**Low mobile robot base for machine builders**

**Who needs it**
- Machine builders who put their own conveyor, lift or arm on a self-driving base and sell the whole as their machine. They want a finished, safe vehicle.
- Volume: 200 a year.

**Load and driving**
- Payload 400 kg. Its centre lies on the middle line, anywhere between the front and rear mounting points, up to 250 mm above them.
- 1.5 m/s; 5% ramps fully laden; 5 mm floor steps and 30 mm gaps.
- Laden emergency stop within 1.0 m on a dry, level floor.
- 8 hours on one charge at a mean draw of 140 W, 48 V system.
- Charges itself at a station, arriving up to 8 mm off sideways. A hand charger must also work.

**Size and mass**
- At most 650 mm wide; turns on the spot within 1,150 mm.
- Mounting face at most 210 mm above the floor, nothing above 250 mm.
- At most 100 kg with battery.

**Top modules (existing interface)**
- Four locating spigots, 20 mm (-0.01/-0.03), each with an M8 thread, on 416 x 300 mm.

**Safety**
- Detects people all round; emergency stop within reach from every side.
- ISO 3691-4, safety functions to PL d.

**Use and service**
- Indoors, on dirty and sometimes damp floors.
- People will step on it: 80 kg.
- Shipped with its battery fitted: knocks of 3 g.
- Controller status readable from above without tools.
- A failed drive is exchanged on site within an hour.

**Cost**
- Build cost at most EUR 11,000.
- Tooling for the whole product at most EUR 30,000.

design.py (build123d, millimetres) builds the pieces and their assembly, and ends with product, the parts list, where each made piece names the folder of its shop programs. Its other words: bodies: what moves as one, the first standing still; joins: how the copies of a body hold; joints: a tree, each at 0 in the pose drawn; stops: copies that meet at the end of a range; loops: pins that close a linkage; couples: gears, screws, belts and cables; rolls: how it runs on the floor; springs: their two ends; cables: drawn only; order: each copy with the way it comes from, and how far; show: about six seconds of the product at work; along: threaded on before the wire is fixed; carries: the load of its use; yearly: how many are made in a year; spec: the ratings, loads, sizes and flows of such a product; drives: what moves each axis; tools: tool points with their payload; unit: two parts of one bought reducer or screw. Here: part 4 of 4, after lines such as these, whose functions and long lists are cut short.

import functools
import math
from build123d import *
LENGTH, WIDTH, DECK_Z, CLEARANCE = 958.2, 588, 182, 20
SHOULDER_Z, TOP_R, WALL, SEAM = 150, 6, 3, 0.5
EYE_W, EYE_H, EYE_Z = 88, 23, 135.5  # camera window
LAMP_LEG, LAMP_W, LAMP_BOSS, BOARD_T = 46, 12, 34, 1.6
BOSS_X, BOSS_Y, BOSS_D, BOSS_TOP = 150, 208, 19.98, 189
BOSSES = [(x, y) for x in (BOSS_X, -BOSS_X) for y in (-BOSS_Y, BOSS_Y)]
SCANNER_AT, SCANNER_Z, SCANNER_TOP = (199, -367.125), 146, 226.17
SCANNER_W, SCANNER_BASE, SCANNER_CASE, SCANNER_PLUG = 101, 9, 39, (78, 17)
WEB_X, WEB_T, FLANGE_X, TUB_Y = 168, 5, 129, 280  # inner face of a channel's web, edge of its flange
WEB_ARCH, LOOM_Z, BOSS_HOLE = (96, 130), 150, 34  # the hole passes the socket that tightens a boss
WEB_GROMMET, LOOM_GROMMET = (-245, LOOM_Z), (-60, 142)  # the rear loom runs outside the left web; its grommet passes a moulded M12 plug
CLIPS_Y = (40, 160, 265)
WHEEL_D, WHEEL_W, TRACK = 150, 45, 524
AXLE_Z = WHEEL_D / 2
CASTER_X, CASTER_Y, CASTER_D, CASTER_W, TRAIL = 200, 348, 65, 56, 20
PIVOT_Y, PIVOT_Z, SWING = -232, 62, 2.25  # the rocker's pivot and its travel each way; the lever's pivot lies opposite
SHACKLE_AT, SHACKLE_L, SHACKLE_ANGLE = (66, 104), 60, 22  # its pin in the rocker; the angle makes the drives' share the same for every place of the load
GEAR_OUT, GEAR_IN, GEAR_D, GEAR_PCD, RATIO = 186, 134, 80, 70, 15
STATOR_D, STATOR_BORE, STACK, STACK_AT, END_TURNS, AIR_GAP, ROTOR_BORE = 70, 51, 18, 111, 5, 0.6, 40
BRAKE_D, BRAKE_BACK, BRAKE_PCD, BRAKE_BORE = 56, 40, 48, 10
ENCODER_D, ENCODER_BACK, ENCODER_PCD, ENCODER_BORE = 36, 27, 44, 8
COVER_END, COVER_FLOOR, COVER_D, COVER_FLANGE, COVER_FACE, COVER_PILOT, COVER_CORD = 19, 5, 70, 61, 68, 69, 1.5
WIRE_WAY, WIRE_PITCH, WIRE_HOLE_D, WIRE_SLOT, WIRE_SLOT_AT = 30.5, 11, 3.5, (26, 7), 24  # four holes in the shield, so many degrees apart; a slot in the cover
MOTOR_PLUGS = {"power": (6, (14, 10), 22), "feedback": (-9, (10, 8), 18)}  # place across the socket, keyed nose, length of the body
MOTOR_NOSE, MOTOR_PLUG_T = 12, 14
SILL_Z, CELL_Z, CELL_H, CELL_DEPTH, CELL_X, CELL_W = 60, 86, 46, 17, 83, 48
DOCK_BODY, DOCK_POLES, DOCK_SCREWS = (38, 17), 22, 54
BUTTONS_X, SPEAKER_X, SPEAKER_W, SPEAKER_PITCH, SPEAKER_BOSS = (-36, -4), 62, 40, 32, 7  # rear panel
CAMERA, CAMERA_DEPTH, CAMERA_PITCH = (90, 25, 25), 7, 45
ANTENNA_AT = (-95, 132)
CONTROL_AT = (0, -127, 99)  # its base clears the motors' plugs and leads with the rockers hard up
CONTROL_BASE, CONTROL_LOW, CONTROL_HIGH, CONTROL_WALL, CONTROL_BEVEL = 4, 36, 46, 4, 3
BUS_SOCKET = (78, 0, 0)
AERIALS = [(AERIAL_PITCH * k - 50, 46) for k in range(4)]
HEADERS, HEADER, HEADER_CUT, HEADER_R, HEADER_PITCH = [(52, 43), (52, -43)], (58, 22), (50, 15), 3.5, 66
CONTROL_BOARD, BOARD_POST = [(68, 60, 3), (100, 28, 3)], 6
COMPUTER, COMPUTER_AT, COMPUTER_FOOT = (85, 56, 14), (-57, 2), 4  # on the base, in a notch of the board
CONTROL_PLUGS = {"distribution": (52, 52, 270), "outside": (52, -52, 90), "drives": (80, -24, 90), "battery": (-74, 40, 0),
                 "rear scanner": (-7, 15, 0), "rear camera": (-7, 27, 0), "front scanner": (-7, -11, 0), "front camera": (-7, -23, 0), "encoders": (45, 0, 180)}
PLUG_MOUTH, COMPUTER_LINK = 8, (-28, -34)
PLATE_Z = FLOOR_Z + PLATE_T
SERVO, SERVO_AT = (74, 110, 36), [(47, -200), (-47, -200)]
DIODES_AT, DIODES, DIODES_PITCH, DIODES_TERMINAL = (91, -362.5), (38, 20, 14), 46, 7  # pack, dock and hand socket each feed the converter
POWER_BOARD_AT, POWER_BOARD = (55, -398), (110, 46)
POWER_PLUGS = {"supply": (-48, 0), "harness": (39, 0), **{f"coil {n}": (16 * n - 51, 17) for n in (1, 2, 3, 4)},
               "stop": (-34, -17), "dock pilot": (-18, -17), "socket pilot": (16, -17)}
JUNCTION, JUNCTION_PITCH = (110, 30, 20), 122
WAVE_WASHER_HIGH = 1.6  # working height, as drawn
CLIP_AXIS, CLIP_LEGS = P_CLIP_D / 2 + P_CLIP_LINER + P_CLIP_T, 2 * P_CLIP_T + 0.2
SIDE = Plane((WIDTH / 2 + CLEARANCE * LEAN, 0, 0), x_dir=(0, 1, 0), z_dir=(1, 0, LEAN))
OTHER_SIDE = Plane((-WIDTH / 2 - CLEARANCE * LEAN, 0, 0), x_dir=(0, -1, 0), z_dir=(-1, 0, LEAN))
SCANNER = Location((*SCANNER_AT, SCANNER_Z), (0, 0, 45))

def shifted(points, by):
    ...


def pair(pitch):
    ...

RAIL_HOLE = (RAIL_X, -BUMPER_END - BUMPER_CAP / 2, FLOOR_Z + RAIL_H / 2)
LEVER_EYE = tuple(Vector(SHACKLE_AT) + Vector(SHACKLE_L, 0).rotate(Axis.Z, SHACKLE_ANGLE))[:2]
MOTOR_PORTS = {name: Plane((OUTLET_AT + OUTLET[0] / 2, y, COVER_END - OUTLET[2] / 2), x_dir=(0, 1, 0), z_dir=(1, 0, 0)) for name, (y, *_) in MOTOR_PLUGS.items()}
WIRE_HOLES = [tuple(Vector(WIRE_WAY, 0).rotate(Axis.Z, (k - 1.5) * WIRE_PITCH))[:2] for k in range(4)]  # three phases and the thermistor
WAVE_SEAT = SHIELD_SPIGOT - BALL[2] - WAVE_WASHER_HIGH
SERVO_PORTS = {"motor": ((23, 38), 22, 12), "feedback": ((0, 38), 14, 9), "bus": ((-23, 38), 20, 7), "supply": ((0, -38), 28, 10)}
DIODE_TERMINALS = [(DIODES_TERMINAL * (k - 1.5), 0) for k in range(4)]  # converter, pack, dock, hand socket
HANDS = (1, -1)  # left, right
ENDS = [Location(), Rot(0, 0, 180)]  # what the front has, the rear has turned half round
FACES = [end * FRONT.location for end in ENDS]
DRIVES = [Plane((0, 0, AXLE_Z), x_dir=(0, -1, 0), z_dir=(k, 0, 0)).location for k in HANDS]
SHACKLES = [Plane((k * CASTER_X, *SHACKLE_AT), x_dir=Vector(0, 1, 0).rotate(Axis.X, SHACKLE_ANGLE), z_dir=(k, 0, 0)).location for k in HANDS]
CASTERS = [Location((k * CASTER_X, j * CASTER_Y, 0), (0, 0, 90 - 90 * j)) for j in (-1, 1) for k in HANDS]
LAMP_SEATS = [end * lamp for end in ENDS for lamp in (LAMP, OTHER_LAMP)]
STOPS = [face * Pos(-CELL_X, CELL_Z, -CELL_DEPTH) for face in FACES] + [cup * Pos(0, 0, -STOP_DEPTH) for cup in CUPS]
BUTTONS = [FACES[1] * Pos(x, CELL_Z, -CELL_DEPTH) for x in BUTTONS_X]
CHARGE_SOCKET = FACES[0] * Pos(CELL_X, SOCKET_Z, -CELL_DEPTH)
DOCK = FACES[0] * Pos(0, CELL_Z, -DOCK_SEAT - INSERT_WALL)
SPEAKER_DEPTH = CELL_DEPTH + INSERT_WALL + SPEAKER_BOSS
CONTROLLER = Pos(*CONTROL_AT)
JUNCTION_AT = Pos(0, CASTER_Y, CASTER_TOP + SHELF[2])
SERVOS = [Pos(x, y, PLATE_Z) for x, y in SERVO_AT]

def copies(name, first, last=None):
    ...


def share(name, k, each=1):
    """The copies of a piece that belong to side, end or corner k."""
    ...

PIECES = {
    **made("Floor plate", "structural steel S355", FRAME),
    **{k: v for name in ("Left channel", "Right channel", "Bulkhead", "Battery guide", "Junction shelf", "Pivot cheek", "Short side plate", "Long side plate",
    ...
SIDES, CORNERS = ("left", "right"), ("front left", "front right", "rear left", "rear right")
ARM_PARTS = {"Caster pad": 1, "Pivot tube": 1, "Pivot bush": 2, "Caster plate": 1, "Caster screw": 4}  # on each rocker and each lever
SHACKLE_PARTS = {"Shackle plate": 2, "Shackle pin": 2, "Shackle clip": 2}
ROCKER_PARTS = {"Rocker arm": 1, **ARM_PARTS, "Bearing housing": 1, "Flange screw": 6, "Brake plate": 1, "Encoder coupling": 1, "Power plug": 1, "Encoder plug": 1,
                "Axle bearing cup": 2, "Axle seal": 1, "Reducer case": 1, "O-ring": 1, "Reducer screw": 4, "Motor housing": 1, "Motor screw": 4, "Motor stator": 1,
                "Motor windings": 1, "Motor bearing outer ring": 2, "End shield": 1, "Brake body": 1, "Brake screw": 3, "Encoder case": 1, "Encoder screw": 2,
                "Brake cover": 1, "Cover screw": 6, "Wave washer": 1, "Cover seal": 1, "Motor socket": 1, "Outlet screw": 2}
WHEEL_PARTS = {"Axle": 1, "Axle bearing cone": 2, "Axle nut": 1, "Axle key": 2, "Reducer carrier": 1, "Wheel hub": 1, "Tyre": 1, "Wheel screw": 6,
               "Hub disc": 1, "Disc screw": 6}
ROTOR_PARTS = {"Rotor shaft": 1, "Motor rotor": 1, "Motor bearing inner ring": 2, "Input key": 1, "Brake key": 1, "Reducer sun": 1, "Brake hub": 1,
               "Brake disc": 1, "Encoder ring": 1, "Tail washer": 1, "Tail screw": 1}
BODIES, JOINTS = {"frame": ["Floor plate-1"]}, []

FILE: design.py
for k, (side, hand) in enumerate(zip(SIDES, HANDS)):
    for body, parts in (("rocker", ROCKER_PARTS), ("wheel", WHEEL_PARTS), ("rotor", ROTOR_PARTS), ("shackle", SHACKLE_PARTS)):
        BODIES[f"{side} {body}"] = [copy for name, each in parts.items() for copy in share(name, k, each)]
    BODIES[f"{side} rocker"] += share("Eye bush", 2 * k, 2)
    BODIES[f"{side} lever"] = [*share("Caster lever", k), *share("Eye bush", 2 * k + 1, 2), *[copy for name, each in ARM_PARTS.items() for copy in share(name, k + 2, each)]]
    JOINTS += [
        {"name": f"{side} rocker", "type": "hinge", "on": "frame", "moves": f"{side} rocker", "at": [hand * CASTER_X, PIVOT_Y, PIVOT_Z], "axis": [1, 0, 0],
         "range": [-SWING, SWING], "holds_by": "load"},  # a level floor holds it at 0; it reaches its buffers on steps and in dips
        {"name": f"{side} shackle", "type": "hinge", "on": f"{side} rocker", "moves": f"{side} shackle", "at": [hand * CASTER_X, *SHACKLE_AT], "axis": [1, 0, 0]},
        {"name": f"{side} lever", "type": "hinge", "on": "frame", "moves": f"{side} lever", "at": [hand * CASTER_X, -PIVOT_Y, PIVOT_Z], "axis": [1, 0, 0]},
        {"name": f"{side} wheel", "type": "hinge", "on": f"{side} rocker", "moves": f"{side} wheel", "at": [hand * TRACK / 2, 0, AXLE_Z], "axis": [1, 0, 0]},
        {"name": f"{side} rotor", "type": "hinge", "on": f"{side} rocker", "moves": f"{side} rotor", "at": [hand * STACK_AT, 0, AXLE_Z], "axis": [1, 0, 0]}]
for k, (corner, place) in enumerate(zip(CORNERS, CASTERS)):
    BODIES[f"{corner} fork"], BODIES[f"{corner} caster"] = share("Caster fork", k), share("Caster wheels", k)
    JOINTS += [
        {"name": f"{corner} swivel", "type": "hinge", "on": f"{SIDES[k % 2]} {'rocker' if k < 2 else 'lever'}", "moves": f"{corner} fork",
         "at": list((place * Pos(0, 0, AXLE_Z)).position), "axis": [0, 0, 1]},
        {"name": f"{corner} caster", "type": "hinge", "on": f"{corner} fork", "moves": f"{corner} caster",
         "at": list((place * Pos(0, TRAIL, CASTER_D / 2)).position), "axis": [1, 0, 0]}]


def joined(how, *pairs):
    return [[a, b, how] for many, b in pairs for a in many]


SERVO_PLUGS = ("Motor plug", "Feedback plug", "Drive plug", "Supply plug")
FLANK_PLATES = copies("Pivot cheek", 1, 4) + [c for name in ("Short side plate", "Long side plate", "Bumper rail") for c in copies(name, 1, 2)]

# All welds are MAG fillets, stitched on the long seams. All screws on the frame, rockers, casters and drives go in with medium thread locker.
JOINS = [
    *joined("weld", (["Left channel-1", "Right channel-1", *copies("Bulkhead", 1, 3), *copies("Load post", 1, 4), *copies("Battery guide", 1, 4)], "Floor plate-1"),
            (FLANK_PLATES, "Floor plate-1"),
            (copies("Partition", 1, 4), "Floor plate-1"), (copies("Partition", 1, 2), "Bulkhead-1"),
            (copies("Partition", 3, 4), "Bulkhead-3"), (copies("Partition", 3, 4), "Junction shelf-1"),
            ([*copies("Bulkhead", 1, 3), *copies("Load post", 1, 2)], "Left channel-1"),
            ([*copies("Bulkhead", 1, 3), *copies("Load post", 3, 4)], "Right channel-1")),
    *joined("snap", (copies("Bulkhead grommet", 1, 2), "Bulkhead-1"), (["Web grommet-1", "Bulkhead grommet-3"], "Left channel-1"),
            (["Web grommet-2"], "Right channel-1")),
    *joined("glue", *[(share("Edge strip", k), f"Bulkhead-{k + 1}") for k in range(2)], (copies("Battery mat", 1, 2), "Floor plate-1"), (["Window ledge-1"], "Deck-1"),
            (copies("Light pipe", 1, 8), "Controller housing-1")),
    *joined("press", (["Battery plug-1"], "Battery-1"), (share("Threaded insert", 0, 2), "Front insert-1"), (share("Threaded insert", 1, 2), "Rear insert-1")),
]
for k, n in enumerate((1, 2)):
    JOINS += [
        *joined("weld", ([f"Caster pad-{n}", f"Pivot tube-{n}"], f"Rocker arm-{n}"), ([f"Caster pad-{n + 2}", f"Pivot tube-{n + 2}"], f"Caster lever-{n}")),
        *joined("press", (share("Pivot bush", k + 2, 2), f"Pivot tube-{n + 2}"), (share("Eye bush", 2 * k, 2), f"Rocker arm-{n}"),
                (share("Eye bush", 2 * k + 1, 2), f"Caster lever-{n}"), ([f"Power plug-{n}", f"Encoder plug-{n}"], f"Motor socket-{n}")),
        *joined("snap", *[([clip], pin) for clip, pin in zip(share("Shackle clip", k, 2), share("Shackle pin", k, 2))]),
        *joined("press", (share("Pivot bush", k, 2), f"Pivot tube-{n}"), (share("Axle bearing cup", k, 2) + [f"Axle seal-{n}"], f"Bearing housing-{n}"),
                (share("Axle bearing cone", k, 2) + share("Axle key", k, 2), f"Axle-{n}"),
                (share("Motor bearing inner ring", k, 2) + [f"Input key-{n}", f"Brake key-{n}"], f"Rotor shaft-{n}"),
                ([f"{name}-{n}" for name in SERVO_PLUGS], f"Servo drive-{n}"), ([f"Header plug-{n}"], f"Header-{n}")),
        *joined("glue", ([f"Motor stator-{n}"], f"Motor housing-{n}"), ([f"Motor rotor-{n}", f"Brake hub-{n}"], f"Rotor shaft-{n}"),
                (share("Strap pad", k, 2), f"Battery strap-{n}"), ([f"Bumper-{n}"], f"Bumper rail-{n}"),
                *[([f"{side} light guide-{n}"], f"{side} lens-{n}") for side in ("Left", "Right")],
                ([f"Left lens-{n}", f"Right lens-{n}", f"Camera window-{n}", f"Antenna-{n}", f"Stop cup-{n}"], f"Shell-{n}")),
        [f"Tyre-{n}", f"Wheel hub-{n}", "overmould"]]

UP, DOWN = (0, 0, 1), (0, 0, -1)


def put(names, way=None, travel=40, **more):
    return {"put": names, **({"from": list(way), "travel": travel} if way else {}), **more}


def group(name, steps, way, travel):
    """Built on the bench, then put in as one."""
    return [{"group": name, "steps": steps}, put([f"@{name}"], way, travel)]


def back(way):
    return tuple(-v for v in way)


def normal(place):
    return tuple(Plane(place).z_dir)


def rocker_steps(k):
    """Rocker and lever are shackled together on the bench, and lowered between their cheeks as one."""
    out, one = (HANDS[k], 0, 0), functools.partial(share, k=k)
    inward, (outer, inner) = back(out), one("Shackle plate", each=2)

    def arm(name, corner, eye):
        bushes = list(zip(share("Pivot bush", corner, 2), share("Eye bush", eye, 2)))
        return [put(one(name)), put(share("Pivot tube", corner), out, 50), put(share("Caster pad", corner), DOWN), put(list(bushes[0]), out), put(list(bushes[1]), inward)]

    linkage = [{"group": f"{SIDES[k]} rocker", "steps": arm("Rocker arm", k, 2 * k)}, {"group": f"{SIDES[k]} lever", "steps": arm("Caster lever", k + 2, 2 * k + 1)},
               {"group": f"{SIDES[k]} shackle", "steps": [put([inner]), put(one("Shackle pin", each=2), inward)]},
               put([f"@{SIDES[k]} shackle"]), put([f"@{SIDES[k]} rocker"], out), put([f"@{SIDES[k]} lever"], out), put([outer], out, 20),
               put(one("Shackle clip", each=2), back(Plane(SHACKLES[k]).x_dir), 15)]
    pins = [step for corner in (k, k + 2) for step in (
        put(share("Pivot shim", corner, 2), UP, 130), put(share("Pivot pin", corner), out, 135),
        put(share("Pin keeper", corner), path=[[0, 0, 8], [65 * HANDS[k], 0, 0]]), put(share("Keeper screw", corner, 2), out, 70))]
    return [*group(f"{SIDES[k]} linkage", linkage, UP, 170), *pins,
            *group(f"{SIDES[k]} stop", [put(one("Stop block")), put(share("Buffer", k + 2), DOWN)], UP, 90),
            put(one("Block screw", each=2), path=[[-60 * HANDS[k], 0, 0], [0, 0, 60]])]


def drive_steps(k):
    out, ahead, one = (HANDS[k], 0, 0), (0, -1, 0), functools.partial(share, k=k)
    inward, keys = back(out), one("Axle key", each=2)
    tapers = list(zip(one("Axle bearing cup", each=2), one("Axle bearing cone", each=2)))
    balls = list(zip(one("Motor bearing inner ring", each=2), one("Motor bearing outer ring", each=2)))
    reducer = [put(one("Reducer case") + one("Reducer sun") + one("Reducer carrier")), put(one("O-ring"), in_place="opened")]
    rotor = [put(one("Rotor shaft")), put(one("Motor rotor"), inward, 90), put(list(balls[0]), out), put(list(balls[1]), inward, 60),
             put(one("Input key") + one("Brake key"), ahead, 10)]
    cartridge = [
        put(one("Bearing housing")), put(list(tapers[0]), out), put(one("Axle seal"), out), put(one("Axle"), out, 100), put(list(tapers[1]), inward, 55),
        put(one("Axle nut"), inward), *[put([key], path=[[0, y, 0], [-40 * HANDS[k], 0, 0]]) for key, y in zip(keys, (-5, 5))],
        *group(f"{SIDES[k]} reducer", reducer, inward, 40), put(one("Reducer screw", each=4), inward, 65),
        put(one("Motor housing"), inward), put(one("Motor screw", each=4), inward, 80), put(one("Motor stator") + one("Motor windings"), inward, 50),
        *group(f"{SIDES[k]} rotor", rotor, inward, 90), put(one("Wave washer"), inward, 50), put(one("End shield"), inward, 60),
        put(one("Brake body") + one("Brake plate") + one("Brake hub") + one("Brake disc"), inward, 45), put(one("Brake screw", each=3), inward),
        put(one("Encoder case") + one("Encoder coupling") + one("Encoder ring"), inward), put(one("Encoder screw", each=2), inward, 20),
        put(one("Tail washer"), inward, 15), put(one("Tail screw"), inward, 15),
        *group(f"{SIDES[k]} cover", [put(one("Brake cover")), put(one("Cover seal"), out, 10)], inward, 50), put(one("Cover screw", each=6), inward, 60),
        put(one("Motor socket"), inward, 20), put(one("Outlet screw", each=2), inward, 25)]
    return [
        *group(f"{SIDES[k]} drive", cartridge, out, 280), put(one("Flange screw", each=6), out), put(one("Power plug") + one("Encoder plug"), ahead, MOTOR_NOSE + 2),
        *group(f"{SIDES[k]} wheel", [put(one("Wheel hub")), put(one("Tyre"), in_place="poured")], out, 60),
        put(one("Wheel screw", each=6), out), put(one("Hub disc"), out, 15), put(one("Disc screw", each=6), out, 20)]


def end_steps(k):
    """Scanner, end insert and bumper of the front or the rear."""
    out, ahead, one = normal(FACES[k]), (0, -HANDS[k], 0), functools.partial(share, k=k)
    inward = back(out)
    scanner = [put(one("Scanner bracket")), put(one("Scanner base") + one("Scanner head"), UP), put(one("Scanner screw", each=4), DOWN, 15),
               put(one("Jack screw", each=4), ahead, 15)]
    insert = [put([("Front insert-1", "Rear insert-1")[k]]), put(one("Threaded insert", each=2), out, 12), put(one("Stop button") + one("Stop switch"), out, 50),
              put(one("Stop nut"), inward), put(one("Depth camera"), UP), put(one("Camera screw", each=2), inward, 15)]
    if k == 0:
        insert += [put(["Dock connector-1"], inward), put(copies("Dock screw", 1, 2), inward, 15), put(["Charging socket-1"], out), put(["Socket nut-1"], inward)]
    else:
        insert += [put(copies("Push button", 1, 2), out, 50), put(copies("Button nut", 1, 2), inward), put(["Speaker-1"], inward),
                   put(copies("Speaker screw", 1, 4), inward, 15)]
    return [{"group": f"scanner {k + 1}", "steps": scanner}, put([f"@scanner {k + 1}"], path=[[0, -10 * HANDS[k], 0], [0, 0, 90]]),
            put(share("Washer", k + 2, 2), ahead, 15), put(one("Bracket screw", each=2), ahead, 15),
            *group(f"insert {k + 1}", insert, UP, 160), put(share("Washer", k + 4, 2), UP, 20), put(one("Foot screw", each=2), UP, 25), put(one("Bumper"), ahead, 230)]


def shell_steps(k):
    one = functools.partial(share, k=k)
    flanks = [normal(ENDS[k] * plane.location) for plane in (SIDE, OTHER_SIDE)]
    screws = one("Shell screw", each=8)
    shell = [put(one("Shell")), put(one("Camera window") + one("Antenna"), back(normal(FACES[k])), 20), put(one("Stop cup"), back(flanks[0]), 20),
             put(share("Stop button", k + 2) + share("Stop switch", k + 2), flanks[0], 50), put(share("Stop nut", k + 2), back(flanks[0]), 28)]
    for j, (side, out) in enumerate(zip(("Left", "Right"), flanks)):
        shell += [put(one(f"{side} lens"), out, 25), put(one(f"{side} light guide"), back(out), 20), put(share("Lamp board", 2 * k + j), back(out), 20),
                  put(share("Lamp screw", 2 * k + j, 2), back(out), 15)]
    return [*group(f"shell {k + 1}", shell, UP, 220), put(screws[:3], flanks[0], 15), put(screws[3:6], flanks[1], 15), put(screws[6:], normal(FACES[k]), 15)]


CONTROLLER_STEPS = [
    put(["Controller base-1"]), put(copies("Board post", 1, 6), UP, 10), put(["Controller board-1", "Computer-1"], UP),
    put(copies("Board screw", 1, 6) + copies("Computer screw", 1, 4), UP, 15),
    *group("controller lid", [put(["Controller housing-1"]),
                              put(copies("M12 socket", 1, 6) + copies("Antenna socket", 1, 4) + copies("Light pipe", 1, 8) + copies("Header", 1, 2), UP, 30),
                              put(copies("Header screw", 1, 4), UP, 25)], UP, 50),
    put(copies("Housing screw", 1, 4), DOWN, 15)]

ORDER = [
    put(["Floor plate-1"]), put(copies("Battery guide", 1, 4) + copies("Bulkhead", 1, 3) + copies("Load post", 1, 4), UP), put(copies("Partition", 1, 4), UP, 160),
    put(["Junction shelf-1"], UP, 100), put(["Left channel-1", "Right channel-1"], UP, 170),
    put(FLANK_PLATES, UP, 160),
    put(copies("Payload boss", 1, 4), UP, 40), put(copies("Buffer", 1, 2), UP),
    put(copies("Bulkhead grommet", 1, 2), (0, -1, 0), 15), put(["Web grommet-1", "Bulkhead grommet-3"], (1, 0, 0), 15), put(["Web grommet-2"], (-1, 0, 0), 15),
    put(copies("Edge strip", 1, 2), UP), *[put(share("Clip band", k) + share("Clip liner", k), (1, 0, 0), 20) for k in range(3)],
    put(copies("Washer", 13, 15), (1, 0, 0), 20), put(copies("Clip screw", 1, 3), (1, 0, 0), 20), *rocker_steps(0), *rocker_steps(1),
    *[put(share("Caster plate", k) + share("Caster fork", k) + share("Caster wheels", k), DOWN, 90) for k in range(4)], put(copies("Caster screw", 1, 16), DOWN, 90),
    put(["Drive plate-1", "Power plate-1"], UP, 160), put(copies("Plate screw", 1, 8), UP, 15), *drive_steps(0), *drive_steps(1),
    put(["Junction box-1"], UP), put(copies("Junction screw", 1, 2), UP, 30),
    put(copies("Servo drive", 1, 2) + copies("Contactor", 1, 4) + ["Fuse block-1", "Converter-1", "Brake chopper-1", "Precharge resistor-1", "Diode module-1"], UP, 150),
    put(copies("Unit screw", 1, 24) + copies("Resistor screw", 1, 2) + copies("Diode screw", 1, 2), UP, 60),
    put([c for name in SERVO_PLUGS for c in copies(name, 1, 2)], UP, 20),
    put(copies("Board post", 7, 10) + copies("Controller post", 1, 4), UP, 12), put(["Distribution board-1"], UP, 150), put(copies("Board screw", 7, 10), UP, 12),
    put(copies("Battery mat", 1, 2), UP, 160), put(["Battery-1"], UP, 160), put(["Battery plug-1"], path=[[0, -22, 0], [0, 0, 40]]),
    *[step for k in range(2) for step in group(f"strap {k + 1}", [put(share("Battery strap", k)), put(share("Strap pad", k, 2), DOWN)], UP, 40)],
    *[put(share(name, k, 2), (0, -HANDS[k], 0), 12) for k in range(2) for name in ("Washer", "Strap screw")],
    *group("controller", CONTROLLER_STEPS, UP, 90), put(copies("Controller screw", 1, 4), UP, 60), put(copies("M12 plug", 1, 6) + copies("Header plug", 1, 2), UP, 30),
    *end_steps(0), *end_steps(1), *shell_steps(0), *shell_steps(1),
    *group("deck", [put(["Deck-1"]), put(["Window ledge-1"], DOWN, 10)], UP, 60), put(["Deck window-1"], UP, 10),
    put(copies("Deck screw", 1, 6) + copies("Window screw", 1, 4), UP, 12)]

# ================================================================ harness
RED, BLUE, GREY, DATA, ORANGE, GREEN = (f"#{colour} rubber" for colour in ("b3261e", "1d3f94", "55585c", "e6d414", "e8731a", "2f9e44"))


def cable(d, finish, *corners, on="frame", until=0):
    """A lead along a row of corners, bent at 3.6 diameters or at a corner's fourth number; its first corners ride on the body that is named."""
    points = [Vector(*tuple(c)[:3]) for c in corners]
    ways = [(b - a).normalized() for a, b in zip(points, points[1:])]
    stations = [(0, points[0], ways[0])]
    for k, (u, v) in enumerate(zip(ways, ways[1:]), 1):
        leg = (sum(tuple(corners[k])[3:]) or 3.6 * d) * math.tan(math.radians(u.get_angle(v) / 2))
        stations += [(k, points[k] - u * leg, u), (k, points[k] + v * leg, v)]
    stations.append((len(ways), points[-1], ways[-1]))
    return {"d": d, "finish": finish, "through": [[on if k < until else "frame", [round(c, 2) for c in p], [round(c, 3) for c in way]] for k, p, way in stations]}


def twin(*corners):
    """Two cores side by side."""
    aside = Vector(UP).cross((Vector(corners[-1]) - corners[-2]).normalized()) + UP
    return [cable(1.5, core, *[aside * step + corner for corner in corners]) for core, step in ((RED, 0.9), (BLUE, -0.9))]


def spot(place, x=0, y=0, z=0):
    return tuple((place * Pos(x, y, z)).position)


def lead_out(place, z, length, x=0, y=0):
    """The last straight of a lead that ends on the back of a panel part."""
    return spot(place, x, y, z - length), spot(place, x, y, z)


def board_plug(name, z):
    """From a plug of the distribution board straight up."""
    x, y = shifted([POWER_PLUGS[name]], POWER_BOARD_AT)[0]
    return (x, y, PLATE_Z + BOARD_POST + BOARD_T), (x, y, z)


# Where the leads leave the controller's plugs: the heights, and the outer faces and middles of the two header plugs
NETWORK_Z, BUS_Z, HEADER_Z = (CONTROL_AT[2] + z for z in (CONTROL_HIGH + 19, CONTROL_LOW + 19, CONTROL_LOW + 27))
HEADER_FRONT, HEADER_REAR = (CONTROL_AT[1] + side * (HEADERS[0][1] + HEADER[1] / 2 + 2) for side in (-1, 1))
FRONT_HEADER_Y, REAR_HEADER_Y = (CONTROL_AT[1] + y for _, y in reversed(HEADERS))

# The bows of the power cable, the feedback cable and the encoder's own cable to the controller, left and right
MOTOR_SLACK = [[[(11, -72, 69), (70, -134, 77)], [(11, -85, 84), (47, -128, 77)], [(52, -41, 84), (24, -38, 128), (66, -41, HEADER_Z + 4), (66, HEADER_REAR, HEADER_Z + 4)]],
               [[(-11, -68, 81), (0, -100, 78), (-24, -138, 77)], [(-11, -66, 66), (-56, -106, 66), (-47, -136, 77)],
                [(-50, -41, 66), (-40, -41, 122), (10, -41, 140), (46, -41, HEADER_Z + 4), (46, HEADER_REAR, HEADER_Z + 4)]]]


def drive_cables(k):
    """From the motor's two plugs to the servo drive and to the controller's header, and from its socket on inside the motor."""
    drive, rocker = DRIVES[k], {"on": f"{SIDES[k]} rocker"}
    outside = [cable(d, finish, spot(drive * MOTOR_PORTS[name].location, z=length), *bow, spot(SERVOS[k], x, y + 8, SERVO[2] + 7), until=1, **rocker)
               for d, finish, (name, (*_, length)), bow, ((x, y), *_) in zip((10, 6), (ORANGE, GREEN), MOTOR_PLUGS.items(), MOTOR_SLACK[k], SERVO_PORTS.values())]
    outside.append(cable(4, GREEN, spot(drive * MOTOR_PORTS["feedback"].location, 0, MOTOR_PLUG_T / 2, 11), *MOTOR_SLACK[k][2], until=1, **rocker))
    outer, inner, inside = WIRE_SLOT_AT + 1.5, WIRE_SLOT_AT - 2, COVER_END + COVER_FLOOR + 2
    phases = [cable(d, finish, spot(drive, outer, y, COVER_END), spot(drive, outer, y, inside), spot(drive, x, y, BRAKE_BACK - 5),
                    spot(drive, x, y, STACK_AT - STACK - END_TURNS), until=4, **rocker)
              for (d, finish), (x, y) in zip([(2.8, RED)] * 3 + [(1.7, GREY)], WIRE_HOLES)]
    leads = [cable(d, finish, spot(drive, inner, y, COVER_END), spot(drive, inner, y, inside), spot(drive, *end), until=3, **rocker)
             for d, finish, y, end in ((1.5, BLUE, 5.8, (inner + 1, 9, BRAKE_BACK)), (2.4, GREY, -5.8, (ENCODER_D / 2 - 0.8, -5, ENCODER_BACK + 7)))]
    return outside + phases + leads


LOOM = {"trunk": (-1.3, 2.6), "scanner": (-1.3, -3), "camera": (3.4, -0.6), "antenna": (2.9, 3.6)}  # place in the bundle: outward and up
LOOM_R = 22


def loom(name, start, stop):
    """Out through the left web, in a bow over the rocker, back through the clips, and in again behind the tub; it is joined and left at these x."""
    out, up = LOOM[name]
    y, x, tail = LOOM_GROMMET[0] - out, WEB_X + WEB_T + CLIP_AXIS + out, TUB_Y + 20 + out
    return [(*corner, LOOM_Z + up, LOOM_R) for corner in ((start, y), (x + LOOM_R + out / 3, y), (x, CLIPS_Y[0] - 15), (x, tail), (stop, tail))]


def pigtail(d, *corners):
    """A lead in the controller, bent at 3.1 diameters."""
    return cable(d, GREY, *[(*spot(CONTROLLER, *corner), 3.1 * d) for corner in corners])


def service_loop(socket, fold, plug):
    """A flat lead from a socket in the lid, out to a fold and back into its plug on the board; the lid lifts 70 with these leads plugged."""
    x, y, turn = CONTROL_PLUGS[plug]
    mouth = Vector(x, y) + Vector(PLUG_MOUTH, 0).rotate(Axis.Z, turn)
    top = (CONTROL_HIGH if socket[0] < 0 else CONTROL_LOW) - 8
    return pigtail(1.3, (*socket, top), (*socket, 23.5), (*fold, 23.5), (*fold, 15), (mouth.X, mouth.Y, 15))


def ethernet_loop(x, y, side):
    """From an M12 socket over the computer, and back into its port on that side."""
    port = COMPUTER_AT[0] + side * (COMPUTER[0] / 2 - 8)
    return pigtail(2, (x, y, CONTROL_HIGH - 8), (x, y, 29), (port + 10 * side, y, 29), (port + 10 * side, y, 16.4), (port, y, 16.4))


def diode_lead(k, z):
    """From a terminal of the diode module straight up."""
    x, y = shifted(DIODE_TERMINALS, DIODES_AT)[k]
    return (x, y, PLATE_Z + DIODES[2] + 3), (x, y, z)


TERMINAL_TOP = PLATE_Z + BOARD_POST + BOARD_T + 12  # of the 24 V inlet on the distribution board
JUNCTION_SIDE, JUNCTION_TOP = (spot(JUNCTION_AT, z=z)[2] for z in (JUNCTION[2] / 2, JUNCTION[2]))
COMPUTER_TOP = CONTROL_BASE + COMPUTER[2]
LAMP_ENDS = [lead_out(seat, -BOARD_T - 6, 10) for seat in LAMP_SEATS]  # in the socket on the board's back
STOP_ENDS = [lead_out(seat, -22, 24) for seat in STOPS]
SCANNER_ENDS = [[spot(end * SCANNER, 0, SCANNER_W / 2 + SCANNER_PLUG[1] + out, 20) for out in (29, 0)] for end in ENDS]
CAMERA_ENDS = [lead_out(face, -CAMERA_DEPTH - CAMERA[2], 32, -37, EYE_Z) for face in FACES]
AERIAL_TOPS = [spot(CONTROLLER, x, y, CONTROL_HIGH + 8) for x, y in AERIALS]
AERIAL_ENDS = [lead_out(face, -WALL - 3, 20, *ANTENNA_AT) for face in FACES]
BUMPER_ENDS = [[spot(end, RAIL_HOLE[0] - back, *RAIL_HOLE[1:]) for back in (40, 0)] for end in ENDS]
DOCK_ENDS = [lead_out(DOCK, -12, 20, x) for x, _ in pair(DOCK_POLES)]
SOCKET_ENDS = [lead_out(CHARGE_SOCKET, -20, 20, x) for x, _ in pair(8)]

# Rails
#   48 V, 23 Ah pack: 10 mm2 to the fuse block, which feeds three branches.
#     60 A, 10 mm2: contactors 1 and 2 in series, then each servo drive (15 A, 35 A peak) and the brake chopper, which holds the link under 57 V.
#       Contactor 1 closes first and charges the link through 100 ohm across contactor 2, which closes a second later.
#     25 A, 6 mm2, 20 A of charge: the dock through contactor 3, the hand socket through contactor 4; each is dead until its pilot contacts close.
#     10 A, 1.5 mm2: the converter, through the diode module. Dock and hand socket feed it too, from ahead of their contactors, so a charger starts
#       a robot that is flat or switched off; the diodes keep the inlets dead.
#   24 V, 8 A, from the converter to the distribution board: fused branches of 4 A (controller and all that it feeds) and 1 A (stop loop and coils).
#   On the controller board: 5 V, 3 A for computer and speaker (2.2 A at most); for each safety processor its own fused and supervised 5 V and 3.3 V.
# Who drives what
#   Power button: it latches, and ties the pack's wake line to ground through the controller board, as either charger's pilot does; the pack then
#     switches its output on. It goes to sleep at 5 percent, and wakes on that reserve for an hour of brake release.
#   Each motor (35 A peak, 3 x 2.5 mm2) and its brake (24 V, 0.33 A): its servo drive, orange cable. Each encoder and thermistor: the same drive, green cable.
#   Each encoder also has a cable of its own to the rear header: both processors measure sine and cosine, check sin^2 + cos^2, and compare the count
#     with the absolute position on its RS-485 pair. A fault in either counts as top speed.
#   Servo drives, left one first, from the M12 socket: 24 V, CAN, the run line, two safe torque off lines and the brakes' supply.
#   Scanner, bumper or overspeed (safe stop 1): either processor lets the run line fall, and the motors stop at 1.2 m/s2, in 1.03 m from top speed.
#     Both watch the ramp, and take torque off and close the brakes at standstill, after 1.5 s, or as soon as the ramp is left.
#   Stop button, watchdog or supply fault, and a plugged charger: torque off and brakes at once. Only these are friction stops, 320 J a brake at most.
#   Safe torque off: each line comes through all four stop buttons and a switch of its own processor.
#   Brakes: fed through two switches in series and no other way; each needs its side of the stop loop, its processor and that one's watchdog.
#     The release button is only an input to both. They take a new press at standstill with torque off, and close the brakes again over 0.3 m/s.
#   Scanners (24 V, 4 W): two safe outputs, and four lines by which the processors choose the field from the encoders' speed and direction.
#   Scanners, depth cameras (24 V, 4 W) and the pack's CAN and wake line: one M12 socket each. Their Ethernet and the two antennas end at the computer.
#   Contactor coils (24 V, 3 W): the distribution board; 1 and 2 are fed through the stop buttons. Each mirror contact goes back to a processor.
#   Front stop and both pilots: distribution board. Left stop, front bumper and front lamps: front header. Both processors measure both 8k2 bumpers.
#   Rear and right stops, rear bumper, rear lamps, power button, brake release and speaker: junction box, on the trunk from the front header.
# The leads end in lugs and small plugs, and are bundled with cable ties between grommets and clips; these are left out
CABLES = [
    # pack, fuse, contactors, drives
    cable(5.5, RED, (-29, 102, 162), (-29, 20, 162), (-115, -20, 140), (-115, -110, 64), (-115, -299.6, 64)),
    cable(5.5, BLUE, (-40, 102, 162), (-40, 30, 162), (-124, -12, 144), (-124, -110, 66), (-124, -200, 72), (-111, -262, 78), (-111, -308, 78), (-115, -333.6, 64)),
    cable(5.5, RED, (-68, -323, 66), (-68, -323, 91, 17), (-49.5, -320, 91)),
    cable(5.5, RED, (-22.5, -320, 91), (-7.5, -320, 91)),
    cable(5.5, RED, (18, -316.6, 91), (42, -290, 91), (42, -264, 77), (42, -246, 77)),
    cable(5.5, RED, (13, -316, 90), (13, -292, 90), (-42, -292, 82), (-42, -264, 77), (-42, -246, 77)),
    cable(5.5, BLUE, (-84, -338, 66), (-84, -338, 104), (52, -296, 104), (52, -264, 77), (52, -246, 77)),
    cable(5.5, BLUE, (-100, -338, 66), (-100, -338, 98), (-100, -293, 98), (-52, -293, 80), (-52, -264, 77), (-52, -246, 77)),
    cable(2, RED, (5, -360, 41), (-3, -360, 41), (-3, -360, 91), (-3, -324.5, 91)),
    cable(2, RED, (49, -360, 41), (58, -360, 41), (58, -360, 72), (15, -352, 91), (15, -324.5, 91)),
    *[cable(4.4, core, (32, y, 77), (x, y, 77), (x, -190, 46), (x, -123, 46)) for core, x, y in ((RED, 3, -235), (BLUE, -3, -241))],
    *drive_cables(0), *drive_cables(1),
    # charging
    cable(4.4, RED, (-84, -323, 66), (-84, -323, 116), (57, -320, 116), (57, -320, 94)),
    cable(4.4, RED, (61.5, -320, 91), (76.5, -320, 91)),
    cable(4.4, RED, (39, -324.5, 91), (39, -370, 91), *DOCK_ENDS[0]),
    cable(4.4, BLUE, (-68, -342.5, 64), (-68, -354, 68), (-58, -380, 88), *DOCK_ENDS[1]),
    cable(4.4, RED, (99, -324.5, 91), (99, -370, 91), *SOCKET_ENDS[0]),
    cable(4.4, BLUE, (-68, -338, 66), (-68, -338, 85), (-45, -365, 101), (40, -365, 101), (62, -395, 94), *SOCKET_ENDS[1]),
    # 24 V
    cable(3, RED, *diode_lead(0, 110), (-96, -379, 110), (-96, -379, 68)),
    cable(3, RED, *diode_lead(1, 122), (-92, -356, 122), (-92, -356, 82), (-92, -335, 82), (-100, -323, 82), (-100, -323, 66)),
    cable(3, RED, *diode_lead(2, 106), (94.5, -338, 106), (39, -338, 106), (39, -320, 94)),
    cable(3, RED, *diode_lead(3, 76), (118, -340, 91), (118, -320, 91), (103.5, -320, 91)),
    cable(3, BLUE, (-116, -338, 66), (-116, -338, 83), (-96, -393, 83), (-96, -393, 68)),
    cable(2.5, RED, (-28, -389, 68), (-28, -389, 78), (7, -395.5, 78), (7, -395.5, TERMINAL_TOP)),
    cable(2.5, BLUE, (-28, -395, 68), (-28, -395, 78), (7, -400.5, 78), (7, -400.5, TERMINAL_TOP)),
    cable(7, GREY, *board_plug("harness", 68), (116, -345, 68), (116, -262, 68), (125, -215, 68), (125, -105, 68),
          (125, REAR_HEADER_Y, HEADER_Z), (83, REAR_HEADER_Y, HEADER_Z)),
    cable(3.5, GREY, *board_plug("coil 1", 63), (-16, -368, 63), (-30, -338.5, 63)),
    cable(3.5, GREY, *board_plug("coil 2", 62), (12, -338.5, 62)),
    cable(3.5, GREY, *board_plug("coil 3", 60), (49, -339.4, 60)),
    cable(3.5, GREY, *board_plug("coil 4", 62), (84, -338.5, 62)),
    cable(4, GREY, *board_plug("stop", 70), (-60, -409, 73), *STOP_ENDS[0]),
    cable(2.5, GREY, *board_plug("dock pilot", 78), (0, -420, 79), spot(DOCK, 0, -7, -3)),
    cable(2.5, GREY, *board_plug("socket pilot", 75), (83, -424, 76), spot(CHARGE_SOCKET, 0, -6, -20)),
    # data
    cable(6, DATA, (95, CONTROL_AT[1], BUS_Z), (117, CONTROL_AT[1], BUS_Z), (117, -212, 77), (29, -212, 77), (29, -170, 77)),
    cable(6, DATA, (18, -170, 77), (18, -196, 77), (-70, -196, 77), (-70, -170, 77)),
    cable(4, DATA, (-69, -64, NETWORK_Z), (-69, -30, NETWORK_Z), (-18, 0, 162), (-18, 102, 162)),
    cable(5, DATA, (-99, -137, NETWORK_Z), (-121, -137, NETWORK_Z), (-121, -232, 156), (34, -232, 156), (34, -262, 166), (34, -301, 166), *SCANNER_ENDS[0]),
    cable(5, DATA, (-99, -107, NETWORK_Z), (-121, -107, NETWORK_Z), *loom("scanner", -121, -30), *SCANNER_ENDS[1]),
    cable(4.5, DATA, (-52, -154, NETWORK_Z), (-52, -190, NETWORK_Z), (-44, -220, 166), (-44, -330, 168), *CAMERA_ENDS[0]),
    cable(4.5, DATA, (-52, -90, NETWORK_Z), *loom("camera", -52, 75), (75, 365, 140), *CAMERA_ENDS[1]),
    cable(2, DATA, AERIAL_TOPS[1], (*AERIAL_TOPS[1][:2], NETWORK_Z + 3), (-37, -250, 171), (-37, -390, 171), *AERIAL_ENDS[0]),
    cable(2, DATA, AERIAL_TOPS[3], (*AERIAL_TOPS[3][:2], NETWORK_Z + 4), (8, -63, NETWORK_Z + 4), (30, -63, 153.6), *loom("antenna", 95, 95), *AERIAL_ENDS[1]),
    # in the controller
    *[service_loop(*lead) for lead in ((HEADERS[0], (52, 5), "distribution"), (HEADERS[1], (52, -5), "outside"), (BUS_SOCKET[:2], (80, 32), "drives"),
                                       ((-69, 41), (-16, 40), "battery"), ((-82, 15), (30, 15), "rear scanner"), ((-52, 26), (30, 27), "rear camera"),
                                       ((-82, -5), (30, -11), "front scanner"), ((-52, -16), (30, -23), "front camera"))],
    *[ethernet_loop(*lead) for lead in ((-82, 22, 1), (-52, 18, -1), (-82, -12, 1), (-52, -8, -1))],
    *[pigtail(1.1, (x, y, CONTROL_HIGH - 7), (x, y, 34), (x, -38, 34), (x, -38, 26.5), (x / 2 - 22, 4, 26.5), (x / 2 - 22, 4, COMPUTER_TOP)) for x, y in AERIALS],
    pigtail(1.3, (27.3, 43, 30), (14, 43, 30), (4, 0, 30), (4, 0, 15), (CONTROL_PLUGS["encoders"][0] - PLUG_MOUTH, 0, 15)),
    pigtail(1.3, (*COMPUTER_LINK, CONTROL_BASE + BOARD_POST + BOARD_T), (*COMPUTER_LINK, 23.5), (-28, -22, 23.5), (-28, -22, COMPUTER_TOP)),
    # front lamps, left stop, front bumper
    *twin((60, HEADER_FRONT, HEADER_Z), (60, -248.5, 151.5), (250, -248.5, 151.5), *LAMP_ENDS[0]),
    *twin((28, HEADER_FRONT, HEADER_Z - 1), (28, -201, HEADER_Z - 2), (10, -215, 146), (-10, -245, 146), (-140, -245, 150), (-240, -245, 150), *LAMP_ENDS[1]),
    cable(4, GREY, (68, HEADER_FRONT, HEADER_Z), (68, -243, 153), (242, -243, 153), (242, -251, 92, 12.5), STOP_ENDS[2][1]),
    cable(3, GREY, (76, HEADER_FRONT, HEADER_Z), (76, -215, 146), (110, -244, 146), (200, -244, 146), (239, -267, 135), *BUMPER_ENDS[0]),
    # rear trunk and what hangs on it
    cable(6, DATA, (21, FRONT_HEADER_Y, HEADER_Z), (-2, FRONT_HEADER_Y, HEADER_Z), (-2, -58.5, 157), *loom("trunk", 70, 55), (2, 348, 152), (2, 348, JUNCTION_TOP)),

    cable(4, GREY, (45, 363, JUNCTION_SIDE), (45, 390, JUNCTION_SIDE), *STOP_ENDS[1]),
    *[core for x, seat in zip((30, 8), BUTTONS) for core in twin((x, 363, JUNCTION_SIDE), (x, 396, JUNCTION_SIDE), *lead_out(seat, -28, 14))],
    *[cable(1.6, core, (-40 - x, 363, JUNCTION_SIDE), (-40 - x, 396, JUNCTION_SIDE), *lead_out(FACES[1], -SPEAKER_DEPTH - 18, 14, SPEAKER_X + x, CELL_Z))
      for core, x in ((RED, 3), (BLUE, -3))],
    *twin((-21, 356, JUNCTION_TOP), (-21, 356, 134), (-150, 372, 134), (-246, 372, 134), (-258, 332, 134), *LAMP_ENDS[2]),
    *twin((45, 348, JUNCTION_TOP), (45, 348, 162), *LAMP_ENDS[3]),
    cable(3, GREY, (-33, 349, JUNCTION_TOP), (-33, 349, 134), (-150, 366, 134), (-239, 366, 134), (-239, 267, 120), *BUMPER_ENDS[1]),
    cable(4, GREY, (-45, 342, JUNCTION_TOP), (-45, 342, 135), (-150, 360, 135), (-226, 360, 135), (-242, 251, 135), (-242, 251, 92, 12.5), STOP_ENDS[3][1]),
]

PAYLOAD_KG = 400
TOP_SPEED = 3000 / RATIO * 6  # degrees a second at the wheel: 1.57 m/s
product = {
    "name": "Low safety mobile robot base, 400 kg",
    "yearly": 200,
    "pieces": PIECES,
    "bodies": BODIES,
    "joins": JOINS,
    "joints": JOINTS,
    "stops": [{"joint": f"{side} rocker", "at": swing, "between": [f"Rocker arm-{k + 1}", buffer]}
              for k, side in enumerate(SIDES) for swing, buffer in zip((-SWING, SWING), share("Buffer", k) + share("Buffer", k + 2))],
    "loops": [{"between": [f"{side} shackle", f"{side} lever"], "at": [hand * CASTER_X, *LEVER_EYE], "axis": [1, 0, 0]} for side, hand in zip(SIDES, HANDS)],
    "springs": [{"copy": f"Wave washer-{k + 1}", "from": [f"{side} rocker", list(spot(DRIVES[k], z=WAVE_SEAT))],
                 "to": [f"{side} rocker", list(spot(DRIVES[k], z=WAVE_SEAT + WAVE_WASHER_HIGH))]} for k, side in enumerate(SIDES)],
    "couples": [{"follows": f"{side} rotor", "drive": f"{side} wheel", "ratio": RATIO, "between": [f"Reducer sun-{k + 1}", f"Reducer carrier-{k + 1}"], "unit": True}
                for k, side in enumerate(SIDES)],
    # 1.25 and 3.5 N m through 15:1 at 91 percent
    "drives": [{"joint": f"{side} wheel", "by": [f"Motor stator-{k + 1}", f"Motor rotor-{k + 1}"], "rated": 17, "peak": 47, "speed": TOP_SPEED, "brake": True}
               for k, side in enumerate(SIDES)],
    "rolls": {"along": [0, -1, 0], "wheels": [[f"{side} wheel", f"Tyre-{k + 1}"] for k, side in enumerate(SIDES)]
              + [[f"{corner} caster", f"Caster wheels-{k + 1}"] for k, corner in enumerate(CORNERS)]},
    # The 400 kg stand on the tops of the four bosses, a quarter on each.
    "tools": [{"on": f"Payload boss-{n}", "at": [x, y, BOSS_TOP], "payload_kg": PAYLOAD_KG / len(BOSSES)} for n, (x, y) in enumerate(BOSSES, 1)],
    "carries": [{"on": copies("Payload boss", 1, 4), "newtons": 3924}],
    "cables": CABLES,
    "order": ORDER,
    "show": [{"light": True, "seconds": 0.5}, {"move": {"front left swivel": 180, "front right swivel": -180, "roll": 100}, "seconds": 0.8},
             {"move": {"roll": 1200}, "seconds": 2},
             {"move": {"front left swivel": 0, "front right swivel": 0, "rear left swivel": 180, "rear right swivel": -180, "roll": 1100}, "seconds": 0.8},
             {"move": {"roll": 0}, "seconds": 2}],
    "spec": {"size": [WIDTH, LENGTH, SCANNER_TOP], "grams": 100000, "volts": 48, "watts": 140, "run_hours": 8,
             "mates": [[boss, "M8"] for boss in copies("Payload boss", 1, 4)]},
}
